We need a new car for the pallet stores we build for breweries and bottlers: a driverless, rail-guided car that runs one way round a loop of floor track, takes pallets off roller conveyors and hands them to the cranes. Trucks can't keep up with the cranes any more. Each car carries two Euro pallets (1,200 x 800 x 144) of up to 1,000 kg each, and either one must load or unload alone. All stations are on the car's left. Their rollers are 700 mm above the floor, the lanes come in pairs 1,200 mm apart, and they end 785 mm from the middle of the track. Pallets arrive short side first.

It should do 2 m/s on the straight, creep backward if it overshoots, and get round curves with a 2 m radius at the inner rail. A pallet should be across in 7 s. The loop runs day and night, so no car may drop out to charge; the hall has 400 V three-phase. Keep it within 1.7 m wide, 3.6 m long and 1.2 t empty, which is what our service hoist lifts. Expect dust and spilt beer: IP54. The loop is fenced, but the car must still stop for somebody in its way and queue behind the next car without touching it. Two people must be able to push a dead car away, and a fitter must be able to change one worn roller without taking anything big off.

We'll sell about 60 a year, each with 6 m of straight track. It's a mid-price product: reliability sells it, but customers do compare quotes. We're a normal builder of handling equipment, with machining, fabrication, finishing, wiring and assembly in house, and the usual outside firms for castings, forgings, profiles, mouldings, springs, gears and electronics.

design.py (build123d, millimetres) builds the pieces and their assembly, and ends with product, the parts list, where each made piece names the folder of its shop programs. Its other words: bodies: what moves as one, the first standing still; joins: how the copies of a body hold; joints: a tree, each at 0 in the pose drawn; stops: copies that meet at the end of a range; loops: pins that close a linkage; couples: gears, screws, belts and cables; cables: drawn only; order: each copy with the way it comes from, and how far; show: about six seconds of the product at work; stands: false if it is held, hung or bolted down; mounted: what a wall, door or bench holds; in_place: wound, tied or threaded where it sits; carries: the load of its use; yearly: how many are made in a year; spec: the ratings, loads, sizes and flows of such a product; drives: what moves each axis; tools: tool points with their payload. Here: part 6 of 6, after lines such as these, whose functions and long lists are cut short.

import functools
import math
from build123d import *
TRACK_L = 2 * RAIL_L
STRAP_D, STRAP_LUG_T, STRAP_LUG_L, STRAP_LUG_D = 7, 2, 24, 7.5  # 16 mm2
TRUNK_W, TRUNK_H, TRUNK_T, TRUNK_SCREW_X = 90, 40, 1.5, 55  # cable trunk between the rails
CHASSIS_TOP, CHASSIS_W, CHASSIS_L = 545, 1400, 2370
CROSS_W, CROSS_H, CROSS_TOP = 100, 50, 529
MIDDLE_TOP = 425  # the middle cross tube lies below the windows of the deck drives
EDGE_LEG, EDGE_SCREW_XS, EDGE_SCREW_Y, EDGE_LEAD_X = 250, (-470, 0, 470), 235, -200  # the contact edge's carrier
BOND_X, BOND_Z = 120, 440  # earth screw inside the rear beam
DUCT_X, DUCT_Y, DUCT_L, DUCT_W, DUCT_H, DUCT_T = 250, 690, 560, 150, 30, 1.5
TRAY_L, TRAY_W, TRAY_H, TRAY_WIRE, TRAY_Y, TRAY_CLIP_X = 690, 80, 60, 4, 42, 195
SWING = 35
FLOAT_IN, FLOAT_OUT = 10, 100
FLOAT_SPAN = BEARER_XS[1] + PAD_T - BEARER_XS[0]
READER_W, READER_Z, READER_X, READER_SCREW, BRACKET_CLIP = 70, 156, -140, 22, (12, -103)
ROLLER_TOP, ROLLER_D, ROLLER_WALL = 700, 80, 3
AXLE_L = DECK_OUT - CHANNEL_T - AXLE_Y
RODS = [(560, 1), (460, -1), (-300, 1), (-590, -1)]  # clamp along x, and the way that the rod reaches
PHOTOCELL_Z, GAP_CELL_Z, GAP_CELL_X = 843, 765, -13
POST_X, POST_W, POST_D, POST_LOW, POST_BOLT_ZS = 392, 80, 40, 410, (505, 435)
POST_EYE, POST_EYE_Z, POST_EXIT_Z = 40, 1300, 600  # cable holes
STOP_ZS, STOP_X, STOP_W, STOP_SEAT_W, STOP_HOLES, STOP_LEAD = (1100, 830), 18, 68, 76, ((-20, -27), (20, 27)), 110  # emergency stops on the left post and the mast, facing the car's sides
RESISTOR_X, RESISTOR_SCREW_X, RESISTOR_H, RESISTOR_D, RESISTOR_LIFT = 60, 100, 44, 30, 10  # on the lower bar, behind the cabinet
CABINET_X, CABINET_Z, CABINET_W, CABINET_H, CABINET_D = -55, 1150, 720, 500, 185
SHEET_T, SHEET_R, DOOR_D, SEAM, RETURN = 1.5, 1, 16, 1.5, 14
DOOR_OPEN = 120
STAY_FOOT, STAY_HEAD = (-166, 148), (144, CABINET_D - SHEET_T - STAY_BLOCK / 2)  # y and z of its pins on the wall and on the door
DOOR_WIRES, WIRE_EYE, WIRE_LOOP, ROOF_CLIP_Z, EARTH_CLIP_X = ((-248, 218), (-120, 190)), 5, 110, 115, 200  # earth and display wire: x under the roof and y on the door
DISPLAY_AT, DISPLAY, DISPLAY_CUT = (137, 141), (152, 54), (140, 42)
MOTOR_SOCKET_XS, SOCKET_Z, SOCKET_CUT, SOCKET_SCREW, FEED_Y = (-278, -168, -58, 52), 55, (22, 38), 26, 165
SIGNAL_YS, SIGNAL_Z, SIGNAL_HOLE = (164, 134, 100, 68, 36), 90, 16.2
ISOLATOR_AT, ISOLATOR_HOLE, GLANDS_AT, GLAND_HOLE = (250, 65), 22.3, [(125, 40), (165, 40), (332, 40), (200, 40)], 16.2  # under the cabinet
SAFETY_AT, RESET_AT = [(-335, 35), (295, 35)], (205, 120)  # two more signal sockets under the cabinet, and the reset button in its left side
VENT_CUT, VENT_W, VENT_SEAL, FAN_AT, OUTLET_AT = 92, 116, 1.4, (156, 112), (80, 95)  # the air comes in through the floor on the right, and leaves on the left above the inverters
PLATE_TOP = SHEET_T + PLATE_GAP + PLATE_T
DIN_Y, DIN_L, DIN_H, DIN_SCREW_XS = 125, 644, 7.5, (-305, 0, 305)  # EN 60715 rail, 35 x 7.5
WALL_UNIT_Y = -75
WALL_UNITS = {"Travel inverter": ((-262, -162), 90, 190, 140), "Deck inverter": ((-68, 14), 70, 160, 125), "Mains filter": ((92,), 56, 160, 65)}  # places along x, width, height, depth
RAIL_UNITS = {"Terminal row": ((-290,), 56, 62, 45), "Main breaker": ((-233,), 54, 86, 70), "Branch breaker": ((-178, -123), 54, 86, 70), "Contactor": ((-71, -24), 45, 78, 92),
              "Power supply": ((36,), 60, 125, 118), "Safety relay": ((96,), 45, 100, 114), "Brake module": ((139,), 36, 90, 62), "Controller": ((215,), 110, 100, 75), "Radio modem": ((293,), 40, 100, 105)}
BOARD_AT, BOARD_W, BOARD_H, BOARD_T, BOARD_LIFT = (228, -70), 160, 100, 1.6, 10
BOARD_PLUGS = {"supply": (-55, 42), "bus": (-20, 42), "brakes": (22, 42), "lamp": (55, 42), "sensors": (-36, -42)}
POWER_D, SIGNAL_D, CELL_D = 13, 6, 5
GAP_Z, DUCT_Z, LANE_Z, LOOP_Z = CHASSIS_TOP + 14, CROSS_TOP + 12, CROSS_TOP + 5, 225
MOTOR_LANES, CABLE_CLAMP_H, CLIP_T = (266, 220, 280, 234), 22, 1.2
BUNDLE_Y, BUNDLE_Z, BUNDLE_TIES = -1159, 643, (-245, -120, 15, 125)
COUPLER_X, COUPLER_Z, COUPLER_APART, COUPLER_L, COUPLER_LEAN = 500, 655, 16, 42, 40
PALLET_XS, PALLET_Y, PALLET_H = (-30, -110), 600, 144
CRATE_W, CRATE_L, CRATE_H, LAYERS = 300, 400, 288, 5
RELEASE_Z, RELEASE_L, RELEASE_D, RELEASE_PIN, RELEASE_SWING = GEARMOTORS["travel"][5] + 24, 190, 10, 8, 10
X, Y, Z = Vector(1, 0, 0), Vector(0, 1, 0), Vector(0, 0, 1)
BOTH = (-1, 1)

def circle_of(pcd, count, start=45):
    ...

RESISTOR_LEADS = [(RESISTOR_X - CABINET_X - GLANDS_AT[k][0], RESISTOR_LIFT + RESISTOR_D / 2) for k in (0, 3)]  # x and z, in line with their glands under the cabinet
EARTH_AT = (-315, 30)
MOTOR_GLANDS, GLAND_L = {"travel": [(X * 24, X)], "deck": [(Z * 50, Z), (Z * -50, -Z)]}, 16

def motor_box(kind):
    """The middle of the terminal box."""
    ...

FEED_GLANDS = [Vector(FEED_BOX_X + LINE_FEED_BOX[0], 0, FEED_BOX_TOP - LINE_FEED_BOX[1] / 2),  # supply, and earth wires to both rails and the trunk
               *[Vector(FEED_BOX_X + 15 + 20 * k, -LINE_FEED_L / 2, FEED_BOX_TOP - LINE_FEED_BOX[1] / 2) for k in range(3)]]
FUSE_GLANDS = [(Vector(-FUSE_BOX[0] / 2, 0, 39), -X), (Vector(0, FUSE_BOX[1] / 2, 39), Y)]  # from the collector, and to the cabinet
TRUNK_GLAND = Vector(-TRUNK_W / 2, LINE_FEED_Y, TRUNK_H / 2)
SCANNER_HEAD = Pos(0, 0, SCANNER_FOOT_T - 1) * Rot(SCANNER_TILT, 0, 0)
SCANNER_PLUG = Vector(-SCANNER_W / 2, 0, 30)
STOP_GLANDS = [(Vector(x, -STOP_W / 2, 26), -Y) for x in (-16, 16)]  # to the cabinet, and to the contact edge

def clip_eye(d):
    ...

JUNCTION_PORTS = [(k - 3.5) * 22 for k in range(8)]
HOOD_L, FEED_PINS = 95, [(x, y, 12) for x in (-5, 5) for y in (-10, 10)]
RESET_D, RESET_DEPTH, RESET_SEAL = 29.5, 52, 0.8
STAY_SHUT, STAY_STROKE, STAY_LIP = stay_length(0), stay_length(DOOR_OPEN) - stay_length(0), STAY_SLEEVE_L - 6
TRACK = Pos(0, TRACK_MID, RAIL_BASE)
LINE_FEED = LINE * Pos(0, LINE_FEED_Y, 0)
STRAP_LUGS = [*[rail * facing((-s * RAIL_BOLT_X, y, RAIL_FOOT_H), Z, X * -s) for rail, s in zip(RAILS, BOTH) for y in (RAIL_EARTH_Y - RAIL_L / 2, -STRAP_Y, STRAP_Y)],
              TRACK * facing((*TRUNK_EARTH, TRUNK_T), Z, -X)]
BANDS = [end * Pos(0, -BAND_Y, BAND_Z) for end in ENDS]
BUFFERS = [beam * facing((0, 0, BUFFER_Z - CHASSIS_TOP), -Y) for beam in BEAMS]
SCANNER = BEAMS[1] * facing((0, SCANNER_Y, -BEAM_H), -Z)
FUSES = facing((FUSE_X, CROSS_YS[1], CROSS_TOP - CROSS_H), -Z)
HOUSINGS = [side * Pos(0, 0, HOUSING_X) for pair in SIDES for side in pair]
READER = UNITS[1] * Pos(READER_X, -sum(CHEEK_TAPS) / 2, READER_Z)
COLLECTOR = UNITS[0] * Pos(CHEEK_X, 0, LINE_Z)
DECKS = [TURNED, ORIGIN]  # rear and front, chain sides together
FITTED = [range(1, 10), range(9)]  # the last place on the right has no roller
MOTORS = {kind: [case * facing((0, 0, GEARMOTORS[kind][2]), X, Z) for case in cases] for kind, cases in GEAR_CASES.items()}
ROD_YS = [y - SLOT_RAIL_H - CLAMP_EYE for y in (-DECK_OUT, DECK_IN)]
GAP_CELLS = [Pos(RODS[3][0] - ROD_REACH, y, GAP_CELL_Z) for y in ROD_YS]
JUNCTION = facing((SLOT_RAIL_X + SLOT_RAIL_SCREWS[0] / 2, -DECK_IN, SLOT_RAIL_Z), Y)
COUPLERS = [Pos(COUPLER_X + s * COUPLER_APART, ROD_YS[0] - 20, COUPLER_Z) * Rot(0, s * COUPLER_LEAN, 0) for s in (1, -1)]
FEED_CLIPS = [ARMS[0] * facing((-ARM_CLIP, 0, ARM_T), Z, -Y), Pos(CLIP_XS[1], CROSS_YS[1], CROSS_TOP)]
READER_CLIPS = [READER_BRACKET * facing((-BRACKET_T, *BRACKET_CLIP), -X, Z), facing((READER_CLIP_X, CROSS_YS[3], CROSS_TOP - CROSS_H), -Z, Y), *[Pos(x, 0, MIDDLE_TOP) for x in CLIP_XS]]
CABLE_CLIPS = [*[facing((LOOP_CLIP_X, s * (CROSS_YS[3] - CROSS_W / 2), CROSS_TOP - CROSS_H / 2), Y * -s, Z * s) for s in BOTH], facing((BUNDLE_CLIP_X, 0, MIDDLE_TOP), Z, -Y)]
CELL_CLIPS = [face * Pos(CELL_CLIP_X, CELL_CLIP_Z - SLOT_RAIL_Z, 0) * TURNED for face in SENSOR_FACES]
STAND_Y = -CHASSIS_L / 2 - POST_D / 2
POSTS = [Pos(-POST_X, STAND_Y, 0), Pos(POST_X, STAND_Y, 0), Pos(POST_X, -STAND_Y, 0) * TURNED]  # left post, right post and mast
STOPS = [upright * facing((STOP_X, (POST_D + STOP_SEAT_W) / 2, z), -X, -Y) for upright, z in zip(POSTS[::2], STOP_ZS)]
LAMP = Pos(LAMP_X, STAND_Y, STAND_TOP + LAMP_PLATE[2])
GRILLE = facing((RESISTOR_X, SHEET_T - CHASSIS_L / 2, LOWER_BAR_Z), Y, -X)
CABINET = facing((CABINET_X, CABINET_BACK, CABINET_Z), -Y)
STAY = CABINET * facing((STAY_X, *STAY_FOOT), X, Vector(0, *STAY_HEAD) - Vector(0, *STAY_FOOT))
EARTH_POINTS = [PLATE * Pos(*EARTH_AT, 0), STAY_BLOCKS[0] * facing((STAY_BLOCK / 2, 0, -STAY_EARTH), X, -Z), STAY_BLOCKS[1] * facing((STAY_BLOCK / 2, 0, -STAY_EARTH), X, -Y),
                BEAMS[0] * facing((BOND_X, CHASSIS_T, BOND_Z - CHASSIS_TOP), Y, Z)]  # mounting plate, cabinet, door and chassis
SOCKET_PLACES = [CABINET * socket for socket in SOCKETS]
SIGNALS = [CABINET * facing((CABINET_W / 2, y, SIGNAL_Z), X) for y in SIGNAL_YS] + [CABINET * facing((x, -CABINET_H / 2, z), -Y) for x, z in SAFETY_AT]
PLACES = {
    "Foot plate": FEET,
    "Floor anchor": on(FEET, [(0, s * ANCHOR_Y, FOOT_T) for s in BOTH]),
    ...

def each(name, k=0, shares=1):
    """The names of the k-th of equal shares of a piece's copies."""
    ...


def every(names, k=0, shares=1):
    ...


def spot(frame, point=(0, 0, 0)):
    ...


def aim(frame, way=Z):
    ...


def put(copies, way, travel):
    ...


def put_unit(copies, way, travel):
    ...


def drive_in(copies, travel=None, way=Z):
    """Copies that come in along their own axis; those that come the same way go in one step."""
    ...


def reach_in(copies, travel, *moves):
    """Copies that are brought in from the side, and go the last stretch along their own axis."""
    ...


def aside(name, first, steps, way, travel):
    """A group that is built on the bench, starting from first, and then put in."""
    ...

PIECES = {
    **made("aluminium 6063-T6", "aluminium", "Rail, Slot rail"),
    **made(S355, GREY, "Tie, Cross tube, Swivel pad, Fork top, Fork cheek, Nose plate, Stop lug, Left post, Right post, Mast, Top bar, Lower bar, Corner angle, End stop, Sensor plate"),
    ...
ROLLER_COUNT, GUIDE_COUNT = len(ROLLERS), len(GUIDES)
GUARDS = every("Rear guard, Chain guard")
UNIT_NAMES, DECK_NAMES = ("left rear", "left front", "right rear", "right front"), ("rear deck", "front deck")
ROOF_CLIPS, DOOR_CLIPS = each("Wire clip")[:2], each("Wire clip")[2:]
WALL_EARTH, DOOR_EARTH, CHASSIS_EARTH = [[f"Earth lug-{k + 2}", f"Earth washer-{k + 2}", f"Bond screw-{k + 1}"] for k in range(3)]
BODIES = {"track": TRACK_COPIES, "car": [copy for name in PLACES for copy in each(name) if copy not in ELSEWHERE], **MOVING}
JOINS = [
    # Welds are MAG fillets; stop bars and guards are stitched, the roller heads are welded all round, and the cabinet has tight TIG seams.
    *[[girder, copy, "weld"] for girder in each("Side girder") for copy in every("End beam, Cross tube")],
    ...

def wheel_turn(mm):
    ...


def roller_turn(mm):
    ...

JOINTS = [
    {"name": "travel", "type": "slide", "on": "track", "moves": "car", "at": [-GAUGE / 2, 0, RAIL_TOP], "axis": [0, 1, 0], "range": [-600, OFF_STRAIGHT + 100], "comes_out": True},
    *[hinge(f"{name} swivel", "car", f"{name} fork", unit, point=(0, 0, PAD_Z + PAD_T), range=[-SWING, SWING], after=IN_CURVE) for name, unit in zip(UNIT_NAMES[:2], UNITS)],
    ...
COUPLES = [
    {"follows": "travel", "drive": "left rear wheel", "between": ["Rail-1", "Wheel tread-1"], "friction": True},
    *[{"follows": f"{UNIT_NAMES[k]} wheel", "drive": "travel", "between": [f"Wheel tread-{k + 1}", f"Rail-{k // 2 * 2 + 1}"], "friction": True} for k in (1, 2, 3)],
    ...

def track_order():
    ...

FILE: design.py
def wheel_unit_order(k):
    """The unit is built on the bench, and runs onto its rail from the front end if it is a front one, or else from the rear end."""
    name, driven = UNIT_NAMES[k], k < 2
    own = lambda names: every(names, k, 4)
    steps = [*put(own("Fork cheek"), -Z, 20), *put(own("Nose plate"), -Z, 20), *put(each("Stop lug")[k:k + 1], Z, 20), *put(own("Swivel pin"), Z, 20), *drive_in(own("Pin screw"))]
    lower, upper = [every("Swivel cup, Swivel cone", 2 * k + i, 8) for i in range(2)]
    steps += aside(f"{name} swivel", own("Swivel housing"), [*put_unit(lower, -Z, 40), *put(own("Swivel seal"), -Z, 15), *put(own("Swivel spacer"), Z, 60), *put_unit(upper, Z, 45)], Z, 100)
    steps += [*put(own("Swivel nut"), Z, 25), *drive_in(own("Swivel plug")), *put(own("Swivel cap"), Z, 10), *drive_in(own("Cap screw"))]
    steps += put_unit(own("Wheel hub, Wheel tread"), -Z, 260)
    steps += aside(f"{name} shaft", each("Drive shaft" if driven else "Idle shaft", k % 2, 2), drive_in(own("Wheel key"), 15), X, 170)  # a tube through the far cheek backs the hub
    for i in (2 * k, 2 * k + 1):
        way = Vector(aim(HOUSINGS[i]))
        bearing = put_unit(every("Wheel bearing outer, Wheel bearing inner", i, 8), -way, 30) + put(each("Housing circlip", i, 8), -way, 15)
        steps += aside(f"wheel bearing {i + 1}", each("Bearing housing", i, 8), bearing, way, 200)  # pressed on by the inner ring
    steps += [*drive_in(own("Housing bolt")), *drive_in(own("Wheel circlip"), 180), *put(own("Hook"), -X, 70), *drive_in(own("Hook bolt"))]
    if k == 0:
        steps += aside("collector", each("Collector bracket"), [*put_unit(every("Collector, Carbon shoe"), -X, 20), *drive_in(each("Collector screw"))], -Z, 60) + drive_in(each("Collector bolt"))
    if k == 1:
        steps += aside("reader", each("Reader bracket"), [*put(each("Code reader"), -Z, 20), *drive_in(each("Reader screw"))], -X, 40) + drive_in(each("Reader bolt"))
    if k % 2:
        steps += put(each("Rail brush", k // 2, 2), Y, 20) + drive_in(each("Brush screw", k // 2, 2))
    steps += put(own("Guide carrier"), -Z, 30) + drive_in(own("Carrier bolt"))
    for i in range(4 * k, 4 * k + 4):
        steps += aside(f"guide {i + 1}", each("Eccentric bush", i, GUIDE_COUNT), put_unit(every("Guide ring, Guide roller, Guide tread", i, GUIDE_COUNT), -Z, 45), -Z, 55)
    steps += drive_in(own("Guide bolt"), 70)
    if driven:
        own = lambda names: every(names, k, 2)
        steps += [*drive_in(own("Drive key"), 15), *put(own("Arm spacer"), X, 30)]
        steps += aside(f"{name} drive", own("Travel case, Travel output, Travel motor, Travel stator, Travel rotor, Travel brake, Travel release, Travel encoder, Travel cowl"),
                       [*put(own("Torque arm"), -X, 30), *drive_in(own("Arm bolt")), *put(own("Arm bush"), X, 25)], X, 180)
        steps += [*put(own("End washer"), X, 10), *drive_in(own("End bolt")), *drive_in(own("Anchor bolt"))]
        steps += drive_in([("Feed clip-1", "Reader clip-1")[k]], 20) + drive_in([f"Clip screw-{k + 1}"])
    return aside(f"{name} unit", every("Fork top", k, 4), steps, Y if k % 2 else -Y, 4200 if k % 2 else 1500)


def earth_order(copies):
    return [step for copy in copies for step in drive_in([copy], 15)]


def float_order(k):
    own = lambda names: every(names, k, 2)
    carriage = put(own("Carriage bar"), -Z, 40) + drive_in(own("Float bush"), 40)
    return aside(f"{UNIT_NAMES[k + 2]} carriage", own("Carriage plate"), carriage, -Z, 60) + put(own("Float rod"), -X, FLOAT_SPAN + 20) + drive_in(own("Float circlip"), 20)


def chassis_order():
    steps = [*put(each("Cross tube"), -X, 160), *put(each("Side girder", 1, 2), -X, 160), *put(each("Swivel pad"), Z, 40), *put(each("Float bearer"), -Z, 60), *drive_in(each("End beam"), 120, -Y),
             *float_order(0), *float_order(1), *put(each("Cable duct"), Z, 40), *drive_in(each("Duct screw")), *drive_in(each("Cable clamp"), 40), *drive_in(each("Clamp screw")),
             *drive_in(each("Feed clip")[1:] + each("Reader clip")[1:] + each("Cable clip"), 200), *drive_in(each("Clip screw")[4:]), *earth_order(CHASSIS_EARTH),
             *put(every("Fuse box, Scanner, Scanner target"), -Z, 20), *drive_in(each("Fuse box screw")), *drive_in(each("Scanner screw")), *drive_in(each("Target screw")),
             *drive_in(each("Type plate"), 10), *drive_in(each("Type rivet"), 20)]
    for k in range(2):
        steps += put_unit(every("Buffer plate, Buffer rubber", k, 2), aim(BUFFERS[k]), 40)
    steps += drive_in(each("Buffer nut"), 110)
    return aside("chassis", each("Side girder", 0, 2), steps, Z, 320) + drive_in(each("Swivel bolt")) + drive_in(each("Carriage bolt"))


def stop_order(k):
    own = lambda names: every(names, k, 2)
    return [*drive_in(own("Stop seat"), 20, -X), *put_unit(own("Stop box, Stop button"), aim(STOPS[k]), 20), *drive_in(own("Stop screw"), 70)]


def stand_order():
    stand = [*put(each("Lower bar"), -X, 20), *put(each("Left post"), -X, 20), *put(each("Top bar"), Z, 20), *put(each("Lamp plate"), Z, 10), *put(each("Foot tab")[:2], Y, 20),
             *drive_in(each("Bar cap"), 20), *stop_order(0), *put(each("Top strip"), Z, 10), *drive_in(each("Rivet nut"), 25), *drive_in(each("Grommet")[:3], 15),
             *put(every("Resistor shield, Resistor spacer, Braking resistor"), Y, 20), *drive_in(each("Resistor screw")),
             *aside("resistor guard", each("Resistor guard"), drive_in(each("Lead grommet"), 10), Y, 60), *drive_in(each("Grille screw"))]
    mast = [*put(each("Foot tab")[2:], -Y, 20), *put(each("Sensor plate"), -Y, 20), *stop_order(1), *drive_in(each("Grommet")[3:], 15),
            *put(each("Tube plug"), Z, 20), *put(each("Distance sensor"), Y, 20), *drive_in(each("Sensor screw"))]
    return [*aside("stand", each("Right post"), stand, -Y, 100), *aside("mast", each("Mast"), mast, Y, 100), *drive_in(each("Post sleeve"), 45), *drive_in(each("Post bolt")),
            *drive_in(each("Post nut"), 110), *drive_in(each("Tab washer"), 10), *drive_in(each("Tab bolt")), *reach_in(each("Tab nut")[:2], 25, Y * 90), *reach_in(each("Tab nut")[2:], 25, Y * -90),
            *put(each("Wire tray"), Z, 70), *drive_in(each("Tray screw")), *put(each("Lamp foot"), Z, 20), *drive_in(each("Lamp screw")),
            *put_unit(every("Lamp socket, Green lens, Red lens, Lamp cap"), Z, 20),
            *aside("antenna", each("Antenna bracket"), [*put(each("Antenna"), X, 20), *drive_in(each("Antenna screw"))], -Y, 40), *drive_in(each("Bracket screw"))]


def roller_order(k, way):
    own = lambda names: every(names, k, ROLLER_COUNT)
    rings = [every("Roller bearing outer, Roller bearing inner", 2 * k + i, 2 * ROLLER_COUNT) for i in range(2)]
    steps = [*put(own("Sprocket head"), -way, 30), *put(own("Plain head"), way, 30), *put_unit(rings[0], -way, 20), *put_unit(rings[1], way, 20),
             *put(own("Roller axle"), way, AXLE_L), *drive_in(own("Roller circlip"), 20)]
    return aside(f"roller {k + 1}", own("Roller tube"), steps, way, 60)


def deck_order(k):
    """The deck is built on the bench from its chain channel outward.
    To change a roller on the car, the guard's lid, its chains and its two bolts come off; its sprocket end then lifts through the notch, and it is drawn out."""
    name, out, count = DECK_NAMES[k], Vector(aim(DECKS[k], Y)), len(FITTED[k])
    own = lambda names: every(names, k, 2)
    steps = put(each("Foot block", 2 * k, 4), -Z, 20) + [{"put": [GUARDS[k]], "path": [list(Z * 20), list(out * 60)]}]
    steps += aside(f"{name} hanger", own("Hanger"), put(own("Motor plate, Hanger shield"), Z, 20), -out, 100)
    steps += drive_in(own("Hanger bolt"), 40) + drive_in(own("Hanger nut"), 45)
    spare = drive_in(own("Spare bolt")) + drive_in(own("Spare nut"), 45)
    steps += spare if k else []
    for i in range(count * k, count * (k + 1)):
        steps += roller_order(i, out) + drive_in(each("Inner axle bolt", i, ROLLER_COUNT))
    steps += [{"put": [chain], "in_place": "wound"} for chain in own("Chain")[2:]]
    steps += aside(f"{name} drive", own("Deck case, Deck output, Deck motor, Deck stator, Deck rotor, Deck brake, Deck cowl"), drive_in(own("Deck key"), 15), out, 80)
    steps += [*drive_in(own("Motor bolt")), *put(own("Drive sprocket"), -out, 70), *drive_in(own("Sprocket screw"))]
    steps += [{"put": [chain], "in_place": "wound"} for chain in own("Chain")[:2]]
    steps += [*put(own("Guard lid"), Z, 100), *drive_in(own("Guard screw")), *put(own("Blanking cap"), out, 15)]
    steps += [*put(own("Hanger cover"), -out, 20), *drive_in(own("Cover screw")), *put(own("Jack nut"), out, 80),
              *drive_in(own("Jack bolt")), *put(own("Deck tie"), out, 20), *drive_in(own("Inner tie screw"))]
    steps += aside(f"{name} channel", own("Plain channel"), put(each("Foot block", 2 * k + 1, 4), -Z, 20) + ([] if k else spare), out, 60)
    cushions = [step for i in (2 * k, 2 * k + 1) for step in put_unit(every("Cushion plate, Cushion rubber", i, 4), -X, 30)]
    steps += [*drive_in(own("Outer tie screw")), *drive_in(own("Outer axle bolt")), *drive_in(own("Corner angle"), 60, X), *drive_in(own("Angle screw")),
              *aside(f"{name} stop", own("End stop"), put(own("Stop bar"), -X, 30) + cushions, X, 60), *drive_in(own("Stop bolt")),
              *put(own("Slot rail"), -Y, 25), *drive_in(own("Slot rail screw")), *drive_in(own("Cell clip"), 20), *drive_in([f"Clip screw-{k + 3}"])]
    steps += [{"put": [nut], "from": [1 if x > 0 else -1, 0, 0], "travel": 460} for (x, _), nut in sorted(zip(RODS, own("Slot nut")), key=lambda rod: abs(rod[0][0]))]
    steps += [*drive_in(each("Clamp ring")[4 * k:4 * k + 4], 10), *drive_in(each("Rod clamp")[4 * k:4 * k + 4], 20), *put(own("Sensor rod"), Z, 45), *drive_in(own("Rod screw")), *put(own("Gap cell"), Z, 200)]
    for i in range(3 * k, 3 * k + 3):
        steps += aside(f"photocell {i + 1}", each("Photocell", i, 6), drive_in([f"Clamp ring-{i + 9}"], 10) + drive_in([f"Rod clamp-{i + 9}"], 20), Z, 130)
    steps += drive_in(own("Cell screw")) + ([] if k else put(each("Junction box"), Y, 40) + drive_in(each("Junction screw")))
    return aside(name, own("Chain channel"), steps, Z, 300) + drive_in(own("Deck bolt"))


def cabinet_order():
    body = drive_in(each("Roof nut"), 10) + put(each("Left side"), -X, 30) + put(each("Right side"), X, 30) + put(["Stay block-1"], -X, 20) + reach_in(WALL_EARTH, 15, X * -40, Y * -60)
    body += drive_in(each("Cabinet lug"), 20, X) + put_unit(each("Plate spacer"), -Y, 180)
    body += [step for k in range(4) for step in put_unit(every("Power socket, Socket gasket, Motor plug", k, 4), -Z, 25)] + put_unit(every("Feed inlet, Feed gasket, Feed plug"), -X, 25)
    body += [*drive_in(each("Socket screw")), *drive_in(each("Signal socket"), 20), *drive_in(each("Gland"), 20), *drive_in(each("Lock nut"), 15), *drive_in(each("Signal plug"), 15), *put(each("Gasket"), -Y, 20),
             *reach_in(ROOF_CLIPS, 30, Y * -100)]
    plate = [*put(every(", ".join(WALL_UNITS)), -Y, 20), *drive_in(each("Unit screw")), *put(each("Din rail"), -Y, 20), *drive_in(each("Din rail screw")), *put(every(", ".join(RAIL_UNITS)), -Y, 15),
             *earth_order(["Earth lug-1", "Earth washer-1", "Earth screw-1", "Earth nut-1"]), *drive_in(each("Standoff"), 15), *put(each("IO board"), -Y, 20), *drive_in(each("Board screw"))]
    door = [*drive_in(each("Door nut"), 10), *put(["Stay block-2"], Y, 20), *earth_order(DOOR_EARTH), *put_unit(every("Display, Screen"), -Y, 35),
            *drive_in(DOOR_CLIPS, 10), *put_unit(every("Stay sleeve, Stay bar"), Y, 30), *drive_in(["Stay screw-2"], 22)]  # turned with the short leg of a hex key
    for k in range(2):
        door += put_unit(every("Lock housing, Lock insert", k, 2), -Y, 30)
    door += [*drive_in(each("Housing nut"), 25)]
    steps = [step for k in range(4) for step in put_unit(every("Mount stud, Mount rubber", k, 4), -Y, 25)]
    steps += [*aside("cabinet", each("Cabinet body"), body, -Y, 60), *drive_in(each("Seal washer"), 190), *drive_in(each("Lug washer"), 30), *drive_in(each("Cabinet nut"), 190),
              *aside("switchgear", each("Mounting plate"), plate, -Y, 190), *drive_in(each("Plate nut"), 30), *reach_in(each("Reset contact"), -RETURN - 10, Y * -100), *put_unit(every("Reset button, Reset seal"), -X, 25),
              *drive_in(each("Vent gasket"), 10), *drive_in(each("Filter fan"), 50), *drive_in(each("Outlet filter"), 25), *put(each("Isolator"), Z, 20), *put(each("Isolator handle"), -Z, 20),
              *aside("door", each("Cabinet door"), door + [*put_unit(each("Lock tongue"), Y, 10), *drive_in(each("Tongue screw"))], Z, 20)]
    for k in range(3):
        steps += put_unit(every("Fixed leaf, Door leaf", k, 3), Z, 15)
    return steps + drive_in(each("Hinge screw")) + drive_in(["Stay screw-1"], 22)  # for this last screw the door is held open


def bumper_order(k):
    own, out = lambda names: every(names, k, 2), Vector(aim(BANDS[k], -Y))
    return aside(f"bumper {k + 1}", own("Bumper band"), put_unit(own("Edge carrier, Contact edge"), out, 20) + drive_in(own("Edge washer"), 20) + drive_in(own("Edge screw")), out, 120) + drive_in(own("Band bolt")) + reach_in(own("Band nut"), 20, out * -110)


def load_order(k):
    crates = each("Crate", k, 2)
    layers = [step for i in range(LAYERS) for step in put_unit(crates[8 * i:8 * i + 8], Z, 20)]
    bottles = [step for i in range(8 * k, 8 * k + 8) for step in put_unit(every("Bottles, Crown corks", i, 16), Z, CRATE_H)]
    return aside(f"load {k + 1}", each("Pallet", k, 2), layers + bottles, -X, 1500)


def lay(d, finish, way, sweep=4):
    """A cable through the corners of its way, bent to sweep diameters where there is room. A body's name comes before the corners that it carries."""
    body, corners = "car", []
    for item in way:
        body, corners = (item, corners) if isinstance(item, str) else (body, corners + [(body, Vector(item))])
    legs = [q - p for (_, p), (_, q) in zip(corners, corners[1:])]
    rooms = [leg.length * (0.98 if k in (0, len(legs) - 1) else 0.49) for k, leg in enumerate(legs)]
    through = [(*corners[0], legs[0])]
    for k, (body, corner) in enumerate(corners[1:-1]):
        before, after = legs[k:k + 2]
        reach = min(sweep * d * math.tan(math.radians(before.get_angle(after)) / 2), *rooms[k:k + 2])
        through += [(body, corner + leg.normalized() * (s * reach), leg) for s, leg in zip(BOTH, (before, after))]
    through.append((*corners[-1], legs[-1]))
    kept = [through[0]] + [b for a, b in zip(through, through[1:-1]) if min((b[1] - a[1]).length, (b[1] - through[-1][1]).length) > d / 2] + [through[-1]]
    return {"d": d, "finish": finish, "through": [[body, [round(v, 1) for v in p], [round(v, 3) + 0.0 for v in leg.normalized()]] for body, p, leg in kept]}


def out_of(frame, mouth, way, length):
    """The end of a cable at a plug or terminal, and its first corner."""
    return [spot(frame, mouth), spot(frame, Vector(mouth) + way * length)]


# Cable ways under the decks
ORANGE, PALE, DARK = "#e8641e rubber", "#b4b2aa rubber", "black rubber"
TRAY_MID, FEED_LANE = TRAY_Y - CHASSIS_L / 2, -310
SIGNAL_LANES = [(297 + 7 * (k % 4), LANE_Z + 7 * (k // 4)) for k in range(9)]
DROP_Y, WELL_Y = 390, 1035  # open to the floor: past the inner end of each duct, and inside each end beam


def in_clip(clip, d, along=0):
    return spot(clip, (along, *clip_eye(d)))


def motor_gland(kind, k, gland, length):
    mouth, way = MOTOR_GLANDS[kind][gland]
    return out_of(MOTORS[kind][k], motor_box(kind) + mouth + way * GLAND_L, way, length - GLAND_L)[::-1]


def travel_loop(k, from_y):
    """Down through the clip on a cross tube to travel motor k. The loop is long enough for the swing, and too short to sag onto the trunk."""
    x, y, top = in_clip(CABLE_CLIPS[k], POWER_D, 60 * BOTH[k])
    return [(x, from_y, top), (x, y, top), (x, y, LOOP_Z), f"{UNIT_NAMES[k]} fork", (-20, y, LOOP_Z), *motor_gland("travel", k, 0, 70)]


def motor_cable(k):
    """From its plug through a drip loop into the bundle over the tray, and under the rear deck."""
    x, y, z = spot(SOCKET_PLACES[k], (0, 0, HOOD_L))
    lane, bundle_y, bundle_z = MOTOR_LANES[k], BUNDLE_Y + (7, -7, 7, -7)[k], BUNDLE_Z + (7, -7, -7, 7)[k]
    loop = [(x + 25, y, 660), (x + 40, bundle_y, bundle_z)] if k == 0 else [(x + 25, y - 10, 660), (x - 75, y + 35, 655), (x - 70, bundle_y, bundle_z)]
    way = [(x, y, z), (x, y, z - 45), *loop, (BUNDLE_TIES[2], bundle_y, bundle_z), (lane - 65, bundle_y, bundle_z), (lane, bundle_y, GAP_Z), (lane, -1060, GAP_Z), (lane, -990, DUCT_Z)]
    low = MIDDLE_TOP + DUCT_Z - CROSS_TOP - DUCT_T
    over_middle = [(lane, -DROP_Y, DUCT_Z), (lane, -70, low)]
    if k == 0:
        rest = [*over_middle, (lane, DROP_Y, low), *travel_loop(1, DROP_Y)]
    elif k == 1:
        rest = [(lane, 25 - DROP_Y, DUCT_Z), *travel_loop(0, 25 - DROP_Y)]
    elif k == 2:
        rest = [*over_middle, (lane, 339, low), *motor_gland("deck", 1, 0, lane - 220)]
    else:
        rest = [(lane, -339, DUCT_Z), *motor_gland("deck", 0, 1, 100)]
    return lay(POWER_D, ORANGE, way + rest)


def fuse_gland(k, length):
    mouth, way = FUSE_GLANDS[k]
    return out_of(FUSES, mouth + way * GLAND_L, way, length)


def feed_cable():
    (x, y, z), (_, clip_y, clip_z), fuses = spot(SOCKET_PLACES[4], (0, 0, HOOD_L)), in_clip(FEED_CLIPS[1], POWER_D), fuse_gland(1, 54)
    return lay(POWER_D, PALE, [(x, y, z), (x - 44, y, z), (x - 40, y, 1170), (-450, y + 5, 920), (-365, -1255, 735), (FEED_LANE, TRAY_MID - 22, 665), (FEED_LANE, TRAY_MID - 22, GAP_Z),
                               (FEED_LANE, -1060, GAP_Z), (FEED_LANE, clip_y, clip_z), (-110, clip_y, clip_z), (*fuses[1][:2], clip_z), *fuses[::-1]], 5)


def collector_cable():
    """From the fuses in a short loop to the clip on the torque arm; from there on it is fast to the fork."""
    fuses, (x, y, _) = fuse_gland(0, 60), in_clip(FEED_CLIPS[0], POWER_D)
    z = fuses[0][2]
    return lay(POWER_D, PALE, [*fuses, (x + 35, y - 120, z), "left rear fork", (x, y, z), (x, y, 190), *out_of(COLLECTOR, (GLAND_L, 0, 0), X, 60)[::-1]])


def into_post(k, x, z):
    plug = spot(SIGNALS[k], (0, 0, 54))
    return [plug, (x + 12, plug[1], plug[2]), (x, STAND_Y - 65, z), (x, STAND_Y + 2, z)]


def down_post(k):
    """From signal plug k into the right post and out at its foot."""
    x = POST_X + 8 * k - 20
    return [*into_post(k, x, POST_EYE_Z + 5 - 2.5 * k), (x, STAND_Y - 2, POST_EXIT_Z), (x, TRAY_MID - 10, POST_EXIT_Z)]


def under_rear_deck(lane, to_y):
    x, z = SIGNAL_LANES[lane]
    return [(x + 45, -1095, GAP_Z + z - LANE_Z), (x + 40, -1040, GAP_Z + z - LANE_Z), (x, -975, z), (x, to_y, z)]


def to_front(lane):
    """From the rear duct through the clip on the middle cross tube, under the deck motor, and along the front duct."""
    (x, z), (dx, dz), (clip_x, _, clip_z) = SIGNAL_LANES[lane], circle_of(POWER_D - SIGNAL_D, 3, 330)[-lane], in_clip(CABLE_CLIPS[2], POWER_D)
    return [(x, -DROP_Y, z), (clip_x + dx, -70, clip_z + dz), (clip_x + dx, DROP_Y - 50, clip_z + dz), (x, DROP_Y, z), (x, WELL_Y - 40, z)]


def reader_cable():
    (_, y, z), (x, _, under), (bx, by, _) = [in_clip(clip, SIGNAL_D) for clip in READER_CLIPS[2::-1]]
    plug = out_of(READER, (0, -READER_W / 2, -READER_W / 2), -Y, 30)
    return lay(SIGNAL_D, DARK, [*down_post(2), *under_rear_deck(0, -330), (180, y, z), (x, y, z), (x, DROP_Y, z), (x, 480, under), (x, by + 50, under), "left front fork", (bx - 70, by + 30, 330), (bx, by, 310),
                                (bx, by, 175), (*plug[1][:2], 175), *plug[::-1]])

def scanner_cable():
    x, z = SIGNAL_LANES[3]
    plug = out_of(SCANNER * SCANNER_HEAD, SCANNER_PLUG - X * GLAND_L, -X, 60)
    return lay(SIGNAL_D, DARK, [*out_of(SIGNALS[6], (0, 0, 54), Z, 30), (x, TRAY_MID - 10, 720), (x, TRAY_MID - 10, GAP_Z), (x, -1060, GAP_Z), (x, -985, z), *to_front(3),
                                (x, WELL_Y, z), (x - 70, WELL_Y, plug[0][2]), *plug[::-1]])


def junction_port(k):
    return out_of(JUNCTION, (JUNCTION_PORTS[k], 0, 32), Z, 28)[::-1]


def cell_cable(deck, k):
    """From a photocell down its rod, along the channel and to the junction box between the decks."""
    cell = out_of(PLACES["Photocell"][3 * deck + k], (0, -32, 26), -Y, 25) if k < 3 else out_of(GAP_CELLS[deck], (GAP_CELL_X, 0, -10), -Z, 30)
    x, y, port = cell[1][0], ROD_YS[deck], junction_port(4 * deck + 3 - k)
    run = y + 15 if deck == 0 else y - 30
    down = [(x + (45 if k == 3 else -12), run, 696 - 5 * k)] if k else [(x - 25, y + 14, 700), *[in_clip(CELL_CLIPS[deck], CELL_D, 32 * s) for s in BOTH]]
    if deck:
        return lay(CELL_D, DARK, [*cell, *down, *[(430, y + 17, 696)] * (k == 0), (port[0][0], run - 35, 696 - 5 * k), *port])
    lane = SIGNAL_LANES[7 - k]
    if k < 2:
        top, foot = spot(COUPLERS[k], (0, 0, COUPLER_L + 45)), spot(COUPLERS[k], (0, 0, -18))
        return lay(CELL_D, DARK, [*cell, *([(x + 30, top[1], top[2])] if k else down), top, foot, (foot[0], y + 5, GAP_Z + 6), (lane[0] + 56, y + 5, GAP_Z + 6), *under_rear_deck(7 - k, port[0][1])[1:], *port])
    return lay(CELL_D, DARK, [*cell, *down, (lane[0] + 56, run - 6, 696 - 5 * k), (lane[0] + 56, run - 26, GAP_Z + 16), *under_rear_deck(7 - k, port[0][1])[1:], *port])


def stop_box(k, gland=0):
    mouth, way = STOP_GLANDS[gland]
    return out_of(STOPS[k], mouth + way * GLAND_L, way, 30)[::-1]


def edge_cable(k):
    """Into the foot of the post or mast, past its sleeves, and out under the stop button."""
    box, exit_z = stop_box(k, 1), STOP_ZS[k] - STOP_LEAD
    inside = [spot(POSTS[2 * k], p) for p in ((25, -95, POST_LOW - 45), (25, 0, POST_LOW - 45), (25, 0, CHASSIS_TOP), (-5, -2, exit_z))]
    return lay(CELL_D, DARK, [*out_of(BANDS[k], (EDGE_LEAD_X, GLAND_L, 0), Y, 50), *inside, (*box[0][:2], exit_z), box[1]])


def strap_lug(k, length):
    return out_of(STRAP_LUGS[k], (STRAP_LUG_L, 0, STRAP_LUG_D / 2), X, length)


def track_earth(gland, lug):
    """From the feed's earth terminal to a lug on the trunk or on a rail; to the right rail it passes under the trunk."""
    start, end = out_of(LINE_FEED, FEED_GLANDS[gland] - Y * GLAND_L, -Y, 50 + 20 * (3 - gland)), strap_lug(lug, 60)
    return lay(STRAP_D, EARTH, ["track", *start, *[(TRUNK_W, *start[1][1:])] * (end[0][0] > 0), *end[::-1]])


def resistor_lead(k):
    x, z = RESISTOR_LEADS[k]
    return out_of(GRILLE, (x, -RESISTOR_H / 2, z), -Y, 78)[::-1]


def rail_terminal(name, side, k=0, shift=0):
    """A terminal on top of (1) or under (-1) a unit on the mounting rail, in the cabinet's frame, and the corner in the wiring lane there."""
    xs, _, h, d = RAIL_UNITS[name]
    z = PLATE_TOP + DIN_H + 0.4 * d
    return [(xs[k] + shift, DIN_Y + side * h / 2, z), (xs[k] + shift, TOP_LANE if side > 0 else MID_LANE, z)]


def wall_terminal(name, side, k=0, shift=0):
    xs, _, h, d = WALL_UNITS[name]
    z = PLATE_TOP + 0.6 * d
    return [(xs[k] + shift, WALL_UNIT_Y + side * h / 2, z), (xs[k] + shift, MID_LANE if side > 0 else LOW_LANE, z)]


def board_terminal(plug, rise):
    (x, y), z = BOARD_PLUGS[plug], PLATE_TOP + BOARD_LIFT + BOARD_T + 8.6
    return [(BOARD_AT[0] + x, BOARD_AT[1] + y, z), (BOARD_AT[0] + x, BOARD_AT[1] + y, z + rise)]


def motor_socket(k, shift=0):
    return [(MOTOR_SOCKET_XS[k] + shift, y, SOCKET_Z) for y in (14 - CABINET_H / 2, LOW_LANE - 4)]


def signal_socket(k, x):
    return [(CABINET_W / 2 - 10, SIGNAL_YS[k], SIGNAL_Z), (x, SIGNAL_YS[k], SIGNAL_Z)]


def safety_socket(k, y):
    return [(SAFETY_AT[k][0], at, SAFETY_AT[k][1]) for at in (10 - CABINET_H / 2, y)]


def gland_way(k):
    return [(GLANDS_AT[k][0], y, GLANDS_AT[k][1]) for y in (LOW_LANE - 14, -CABINET_H / 2 - 60)]


def over_rail(x):
    return [(x, y, 120) for y in (TOP_LANE, MID_LANE)]


def earth_lug(k, length):
    return out_of(EARTH_POINTS[k], (0, 20, 2.5), Y, length)[::-1]


def onto_door(k):
    """Through a clip under the roof, a loop that lets the door open, and a clip on the door."""
    (x, y), roof, door = DOOR_WIRES[k], CABINET_H / 2 - SHEET_T - WIRE_EYE, CABINET_D - SHEET_T - WIRE_EYE
    return [(x, roof, 70), (x, roof, 152), (x + 5, y - 70, 152), (x + 60, y - 70, 165), "door", (x + 70, y, door)]


def in_cabinet(points):
    return [p if isinstance(p, str) else spot(CABINET, p) for p in points]


def wire(d, finish, start, end, *between):
    return lay(d, finish, in_cabinet([*start, *between, *end[::-1]]))


TOP_LANE, MID_LANE, LOW_LANE, SIDE_LANE = 215, 41, -200, 332  # in the cabinet
INVERTERS = [(name, k) for name in ("Travel inverter", "Deck inverter") for k in range(2)]
MAINS, CONTROL, EARTH = "black plastic", "#27408b plastic", "#8fb51e plastic"

# Supply rails
#   400 V, three phases and earth, 16 A: the hall's cable ends in the line feed. Conductor line, collector, 0.6 m of short-circuit-proof lead, fuse box (gG 20 A),
#     pale feed cable 4 x 2.5 mm2, its female feed plug, feed inlet, terminal row, main switch, main breaker, mains filter.
#     From the filter through two contactors in series to both travel inverters and to branch breaker 1 (6 A: both deck inverters and the brake module),
#     and through branch breaker 2 (6 A) to the power supply.
#   Earth on the track, 16 mm2: from the feed's earth terminal to each rail and to the trunk, and a strap over each rail joint. The trunk's screws bond the ties.
#   Earth on the car: from the terminal row to a screw of its own on the mounting plate, the cabinet, the door and, through gland 3, the chassis. Each motor has the earth core of its cable.
#   24 V, 10 A, of which 3.2 A are used, from four fused outputs of the power supply, each set to 1.5 A: safety relay with scanner and code reader;
#     controller with display and distance sensor; radio modem and filter fan; IO board.
#   5 V, 0.1 A: made on the IO board for its logic.
# Drivers and inputs
#   Travel motors, 4.7 A and 9 A at peak: one travel inverter each (11 A), by an orange hybrid cable with 4 x 1.5 mm2, a brake pair and an encoder pair, which carries its supply and its data.
#   Deck motors, 1.5 A: one deck inverter each, by the same orange cable. The four brakes: one channel of the brake module each; the IO board switches it while the safety relay allows.
#   Encoders: the inputs of the travel inverters. Their DC links are joined; the chopper of the second feeds the braking resistor (4.7 kW at peak) through gland 1.
#     The resistor's thermal cut-out lies in series with the first contactor's coil, through gland 4.
#   Signal plug 1: lamp, from the IO board. Plug 2, to the IO board.
#   Plug 3: code reader, to the safety relay, which passes the position on to the controller. Plug 4: distance sensor, to the controller. Antenna: radio modem, through gland 2.
#   Plug 5: front stop button and contact edge; plug 6: the rear ones; plug 7: scanner. Each has a two-channel input of the safety relay.
# Safety relay
#   Stop: it takes the inverters' torque off, shuts the brake module off, and drops each contactor by an output of its own. The brakes fall in even if one contactor welds.
#   Fields: it has the safe position from the code reader, and safe speed and direction from both travel inverters. From these it switches the scanner's field for
#     straight, curve and queue, over two pairs in plug 7. The inverters keep safely to 0.3 m/s with a short field and to 0.1 m/s backward; if the signals differ, it stops the car.
#   Reset: each trip holds until the button on the cabinet is pressed, with both mirror contacts shut. The inverters then try the brakes, so a latched hand release keeps the car standing.
#   The loop lies behind a fence whose doors cut the line's supply.
CABLES = [
    lay(24, DARK, ["track", *out_of(LINE_FEED, FEED_GLANDS[0] + X * GLAND_L, X, 60), *out_of(TRACK, TRUNK_GLAND - X * GLAND_L, -X, 60)[::-1]]),
    *[track_earth(gland, lug) for gland, lug in ((1, 0), (2, 6), (3, 3))],
    *[lay(STRAP_D, EARTH, ["track", *strap_lug(k, 50), *strap_lug(k + 1, 50)[::-1]]) for k in (1, 4)],
    collector_cable(), feed_cable(),
    *[motor_cable(k) for k in range(4)],
    lay(SIGNAL_D, DARK, [*into_post(0, POST_X - 6, POST_EYE_Z + 11), *out_of(LAMP, (0, 0, 45), -Z, 75)[::-1]]),
    lay(SIGNAL_D, DARK, [*down_post(1), *under_rear_deck(8, -150), *out_of(JUNCTION, (-45, 15, 10), Y, 75)[::-1]]),
    reader_cable(), scanner_cable(),
    lay(SIGNAL_D, DARK, [*down_post(3), *under_rear_deck(1, 0)[:-1], *to_front(1), (312, 1070, GAP_Z), (340, 1160, GAP_Z + 5), (530, 1160, 600), (523, 1189, 690), (500, 1200, 820),
                         *out_of(PLACES["Distance sensor"][0], (-38, 0, 25), -X, 80)[::-1]], 6),
    lay(SIGNAL_D, DARK, [*down_post(4), *under_rear_deck(2, 0)[:-1], *to_front(2), (325, 1070, GAP_Z), (400, 1131, 600), *stop_box(1)]),
    lay(SIGNAL_D, DARK, [*out_of(SIGNALS[5], (0, 0, 54), Z, 30), (-335, -1260, 816), (-335, -1131, 830), *stop_box(0)]),
    edge_cable(0), edge_cable(1),
    *[cell_cable(deck, k) for deck in range(2) for k in range(4)],
    lay(7, DARK, [*in_cabinet([*wall_terminal("Travel inverter", -1, 1, 30), (40, LOW_LANE - 14, 90), *gland_way(0)]), *resistor_lead(0)]),
    lay(CELL_D, DARK, [*in_cabinet([*rail_terminal("Contactor", -1, 0, -16), (126, MID_LANE, 45), (126, -170, 45), (GLANDS_AT[3][0], -170, 40), *gland_way(3)]), *resistor_lead(1)]),
    lay(CELL_D, DARK, [*in_cabinet([*rail_terminal("Radio modem", -1), (SIDE_LANE, MID_LANE, 120), (SIDE_LANE, -150, 120), (165, -150, 100), *gland_way(1)]), *out_of(PLACES["Antenna"][0], (0, -50, 16), -Y, 80)[::-1]]),

    wire(6, MAINS, [(14 - CABINET_W / 2, FEED_Y, SOCKET_Z), (10 - SIDE_LANE, FEED_Y, SOCKET_Z)], rail_terminal("Terminal row", 1), (10 - SIDE_LANE, TOP_LANE, SOCKET_Z)),
    wire(3, EARTH, rail_terminal("Terminal row", -1, 0, -20)[:1], [(EARTH_AT[0], EARTH_AT[1] + y, PLATE_TOP + 2.5) for y in (20, 35)], (-310, 78, PLATE_TOP + DIN_H + 18)),
    lay(4, EARTH, [*in_cabinet([*rail_terminal("Terminal row", -1, 0, -10), (348, MID_LANE, 32), (348, STAY_FOOT[0] + 12, 32)]), *earth_lug(1, 40)]),
    lay(4, EARTH, [*in_cabinet([*rail_terminal("Terminal row", 1, 0, 20), *onto_door(0), (EARTH_CLIP_X + 35, DOOR_WIRES[0][1], CABINET_D - SHEET_T - WIRE_EYE)]), *earth_lug(2, 40)]),
    lay(5, EARTH, [*in_cabinet([*rail_terminal("Terminal row", -1, 0, 15), (SIDE_LANE, MID_LANE, 40), (SIDE_LANE, -150, 40), *gland_way(2)]), (300, TRAY_MID - 10, 700), (300, TRAY_MID - 10, GAP_Z),
                   (300, -WELL_Y, GAP_Z), (300, -WELL_Y, BOND_Z), (220, -1140, BOND_Z), *earth_lug(3, 40)]),
    wire(6, MAINS, rail_terminal("Terminal row", -1), [(ISOLATOR_AT[0] + x, LOW_LANE + 12, 45) for x in (-24, -140)], (-110, MID_LANE, 120), (-110, LOW_LANE + 12, 120)),
    wire(6, MAINS, [(ISOLATOR_AT[0] + x, LOW_LANE + 4, 55) for x in (-24, -80)], rail_terminal("Main breaker", -1), (-110, LOW_LANE + 4, 75), (-110, MID_LANE, 75)),
    wire(6, MAINS, rail_terminal("Main breaker", 1), wall_terminal("Mains filter", 1), *over_rail(-160), (92, MID_LANE, 120)),
    wire(6, MAINS, wall_terminal("Mains filter", -1, 0, 15), rail_terminal("Contactor", 1), (56, LOW_LANE, 56), (56, MID_LANE, 56), *over_rail(-105)[::-1]),
    wire(6, MAINS, rail_terminal("Contactor", -1), rail_terminal("Contactor", -1, 1)),
    wire(4, MAINS, wall_terminal("Mains filter", -1), rail_terminal("Branch breaker", -1, 1), (56, LOW_LANE, 40), (56, MID_LANE, 40)),
    wire(4, MAINS, rail_terminal("Branch breaker", 1, 1), rail_terminal("Power supply", 1, 0, -15)),
    wire(4, MAINS, rail_terminal("Contactor", 1, 1, 12), rail_terminal("Branch breaker", 1)),
    *[wire(6, MAINS, rail_terminal("Contactor", 1, 1, 12 * k - 12), wall_terminal("Travel inverter", 1, k), *over_rail(70 * k - 190)) for k in range(2)],
    *[wire(4, MAINS, rail_terminal("Branch breaker", -1, 0, 16 * k - 16), wall_terminal("Deck inverter", 1, k)) for k in range(2)],
    *[wire(5, ORANGE, wall_terminal(name, -1, k), motor_socket(i)) for i, (name, k) in enumerate(INVERTERS)],
    wire(4, MAINS, wall_terminal("Travel inverter", -1, 0, 30), wall_terminal("Travel inverter", -1, 1, -30)),
    wire(4, MAINS, rail_terminal("Branch breaker", -1, 0, 16), rail_terminal("Brake module", -1, 0, -13)),
    *[wire(3, MAINS, rail_terminal("Brake module", -1, 0, 4 * k - 6), motor_socket(k, 7), (132 + 3 * k, LOW_LANE - 4, SOCKET_Z)) for k in range(4)],
    *[wire(4, CONTROL, rail_terminal("Power supply", 1, 0, 5 + 8 * k), rail_terminal(name, 1)) for k, name in enumerate(("Radio modem", "Controller", "Safety relay"))],
    wire(4, CONTROL, rail_terminal("Power supply", -1), board_terminal("supply", 36), (170, MID_LANE, 70)),
    *[wire(3, CONTROL, rail_terminal("Power supply", -1, 0, -15 - 6 * k), [(FAN_AT[0] + VENT_CUT / 2 - 1, y, FAN_AT[1] + 6 * k) for y in (40 - CABINET_H / 2, MID_LANE)]) for k in range(2)],
    *[wire(4, CONTROL, rail_terminal("Safety relay", -1, 0, 4 * k - 20), rail_terminal("Contactor", -1, k, 16)) for k in range(2)],  # coils and mirror contacts
    wire(4, CONTROL, rail_terminal("Safety relay", 1, 0, 10), rail_terminal("Brake module", 1)),
    *[wire(4, CONTROL, rail_terminal("Safety relay", -1, 0, -12), wall_terminal(name, 1, k, 10)) for name, k in INVERTERS],
    *[wire(4, CONTROL, wall_terminal("Travel inverter", 1, k, 25), rail_terminal("Safety relay", -1, 0, 4 * k - 8)) for k in range(2)],  # safe speed
    *[wire(4, CONTROL, rail_terminal("Controller", -1, 0, 6 * i - 45), wall_terminal(name, 1, k, -20), (80, MID_LANE, 105 + 5 * i)) for i, (name, k) in enumerate(INVERTERS)],
    wire(4, CONTROL, rail_terminal("Controller", 1, 0, 40), rail_terminal("Radio modem", 1, 0, -12)),
    wire(4, CONTROL, rail_terminal("Controller", -1, 0, 20), board_terminal("bus", 22)),
    wire(3, CONTROL, rail_terminal("Brake module", -1, 0, 13), board_terminal("brakes", 31), (250, MID_LANE, 66)),
    wire(4, CONTROL, signal_socket(0, SIDE_LANE), board_terminal("lamp", 60), (SIDE_LANE, 0, 110)),
    wire(5, CONTROL, signal_socket(1, SIDE_LANE - 6), board_terminal("sensors", 60), (SIDE_LANE - 6, -110, 100)),
    wire(4, CONTROL, signal_socket(2, SIDE_LANE - 12), rail_terminal("Safety relay", -1, 0, 20), (SIDE_LANE - 12, MID_LANE - 8, 70)),
    wire(4, CONTROL, signal_socket(3, SIDE_LANE - 24), rail_terminal("Controller", -1, 0, 45), (SIDE_LANE - 24, MID_LANE - 8, 70)),
    wire(4, CONTROL, signal_socket(4, 150), rail_terminal("Safety relay", -1, 0, 16)),
    wire(4, CONTROL, safety_socket(0, MID_LANE), rail_terminal("Safety relay", -1)),
    *[wire(4, CONTROL, safety_socket(1, -140), rail_terminal("Safety relay", -1, 0, 6 + 5 * k), (SIDE_LANE - 10, -140, 55 + 5 * k), (SIDE_LANE - 10, MID_LANE, 55 + 5 * k)) for k in range(2)],  # scanner: stop and fields
    wire(4, CONTROL, [(RESET_DEPTH + x - CABINET_W / 2, *RESET_AT) for x in (0, 25)], rail_terminal("Safety relay", 1, 0, -15), (-200, TOP_LANE, 90)),
    wire(4, CONTROL, rail_terminal("Safety relay", 1, 0, 18), rail_terminal("Controller", 1, 0, -45)),
    wire(4, CONTROL, rail_terminal("Controller", 1, 0, -30), [(DISPLAY_AT[0] - x, DISPLAY_AT[1], CABINET_D - 14) for x in (DISPLAY_CUT[0] / 2, 120)],
         (DOOR_WIRES[1][0], TOP_LANE, 55), *onto_door(1), (DISPLAY_AT[0] - 120, DOOR_WIRES[1][1], CABINET_D - SHEET_T - WIRE_EYE)),
]


TRIP, HANDOVER = 1500, 480
product = {
    "name": "Rail-guided pallet car with two roller decks",
    "yearly": 60,
    "pieces": PIECES,
    "bodies": BODIES,
    "joins": JOINS,
    "joints": JOINTS,
    "stops": [*[{"joint": f"{name} swivel", "at": s * SWING, "between": every("Stop lug, Swivel pad", k, 2)} for k, name in enumerate(UNIT_NAMES[:2]) for s in BOTH],
              *[{"joint": f"{name} float", "at": at, "between": [f"Carriage bar-{2 * k + 1}", bearer]}
                for k, name in enumerate(UNIT_NAMES[2:]) for at, bearer in zip((-FLOAT_IN, FLOAT_OUT), each("Float bearer", k, 2))],
              *[{"joint": f"{name} release", "at": at, "between": every("Travel release, Travel cowl", k, 2)} for k, name in enumerate(UNIT_NAMES[:2]) for at in (0, RELEASE_SWING)],
              *[{"joint": f"lock {k + 1}", "at": at, "between": every("Lock insert, Lock housing", k, 2)} for k in range(2) for at in (0, 90)],
              {"joint": "door", "at": DOOR_OPEN, "between": every("Stay bar, Stay sleeve")}],
    "loops": [{"between": ["stay bar", "door"], "at": spot(STAY, (STAY_SHUT, 0, 0)), "axis": aim(STAY)}],
    "couples": COUPLES,
    "drives": [*[{"joint": f"{name} wheel", "by": every("Travel stator, Travel rotor", k, 2), "rated": 132, "peak": 240, "speed": wheel_turn(2000), "brake": True} for k, name in enumerate(UNIT_NAMES[:2])],
               *[{"joint": name, "by": every("Deck stator, Deck rotor", k, 2), "rated": 70, "peak": 120, "speed": roller_turn(300), "brake": True} for k, name in enumerate(DECK_NAMES)]],
    "tools": [{"on": f"Chain channel-{k + 1}", "at": [0, s * PALLET_Y, ROLLER_TOP], "payload_kg": 1000} for k, s in enumerate(BOTH)],
    "carries": [{"on": each("Roller tube", k, 2)[1 - k:9 - k], "newtons": 9810} for k in range(2)],
    "cables": CABLES,
    "stands": False,
    "mounted": every("Foot plate, Floor anchor"),  # the track is anchored to the hall's floor
    "order": [*track_order(), *[step for k in range(4) for step in wheel_unit_order(k)], *chassis_order(), *stand_order(), *deck_order(0), *deck_order(1),
              *cabinet_order(), *put(each("Cable coupler"), -Y, 30), {"put": each("Cable tie"), "in_place": "tied"}, *bumper_order(0), *bumper_order(1), *load_order(0), *load_order(1)],
    "show": [{"light": True, "seconds": 0.2},
             {"move": {"left rear wheel": wheel_turn(TRIP)}, "seconds": 2},
             {"move": {"front deck": roller_turn(HANDOVER), "front deck load": HANDOVER, "rear deck": roller_turn(HANDOVER), "rear deck load": HANDOVER}, "seconds": 1.6},
             {"move": {"front deck": 0, "front deck load": 0, "rear deck": 0, "rear deck load": 0}, "seconds": 1.6},
             {"move": {"left rear wheel": wheel_turn(2 * TRIP)}, "seconds": 2}],
    "spec": {"grams": 1100000, "size": [1500, TRACK_L, None], "volts": 400, "watts": 5800, "ip": 54},
}
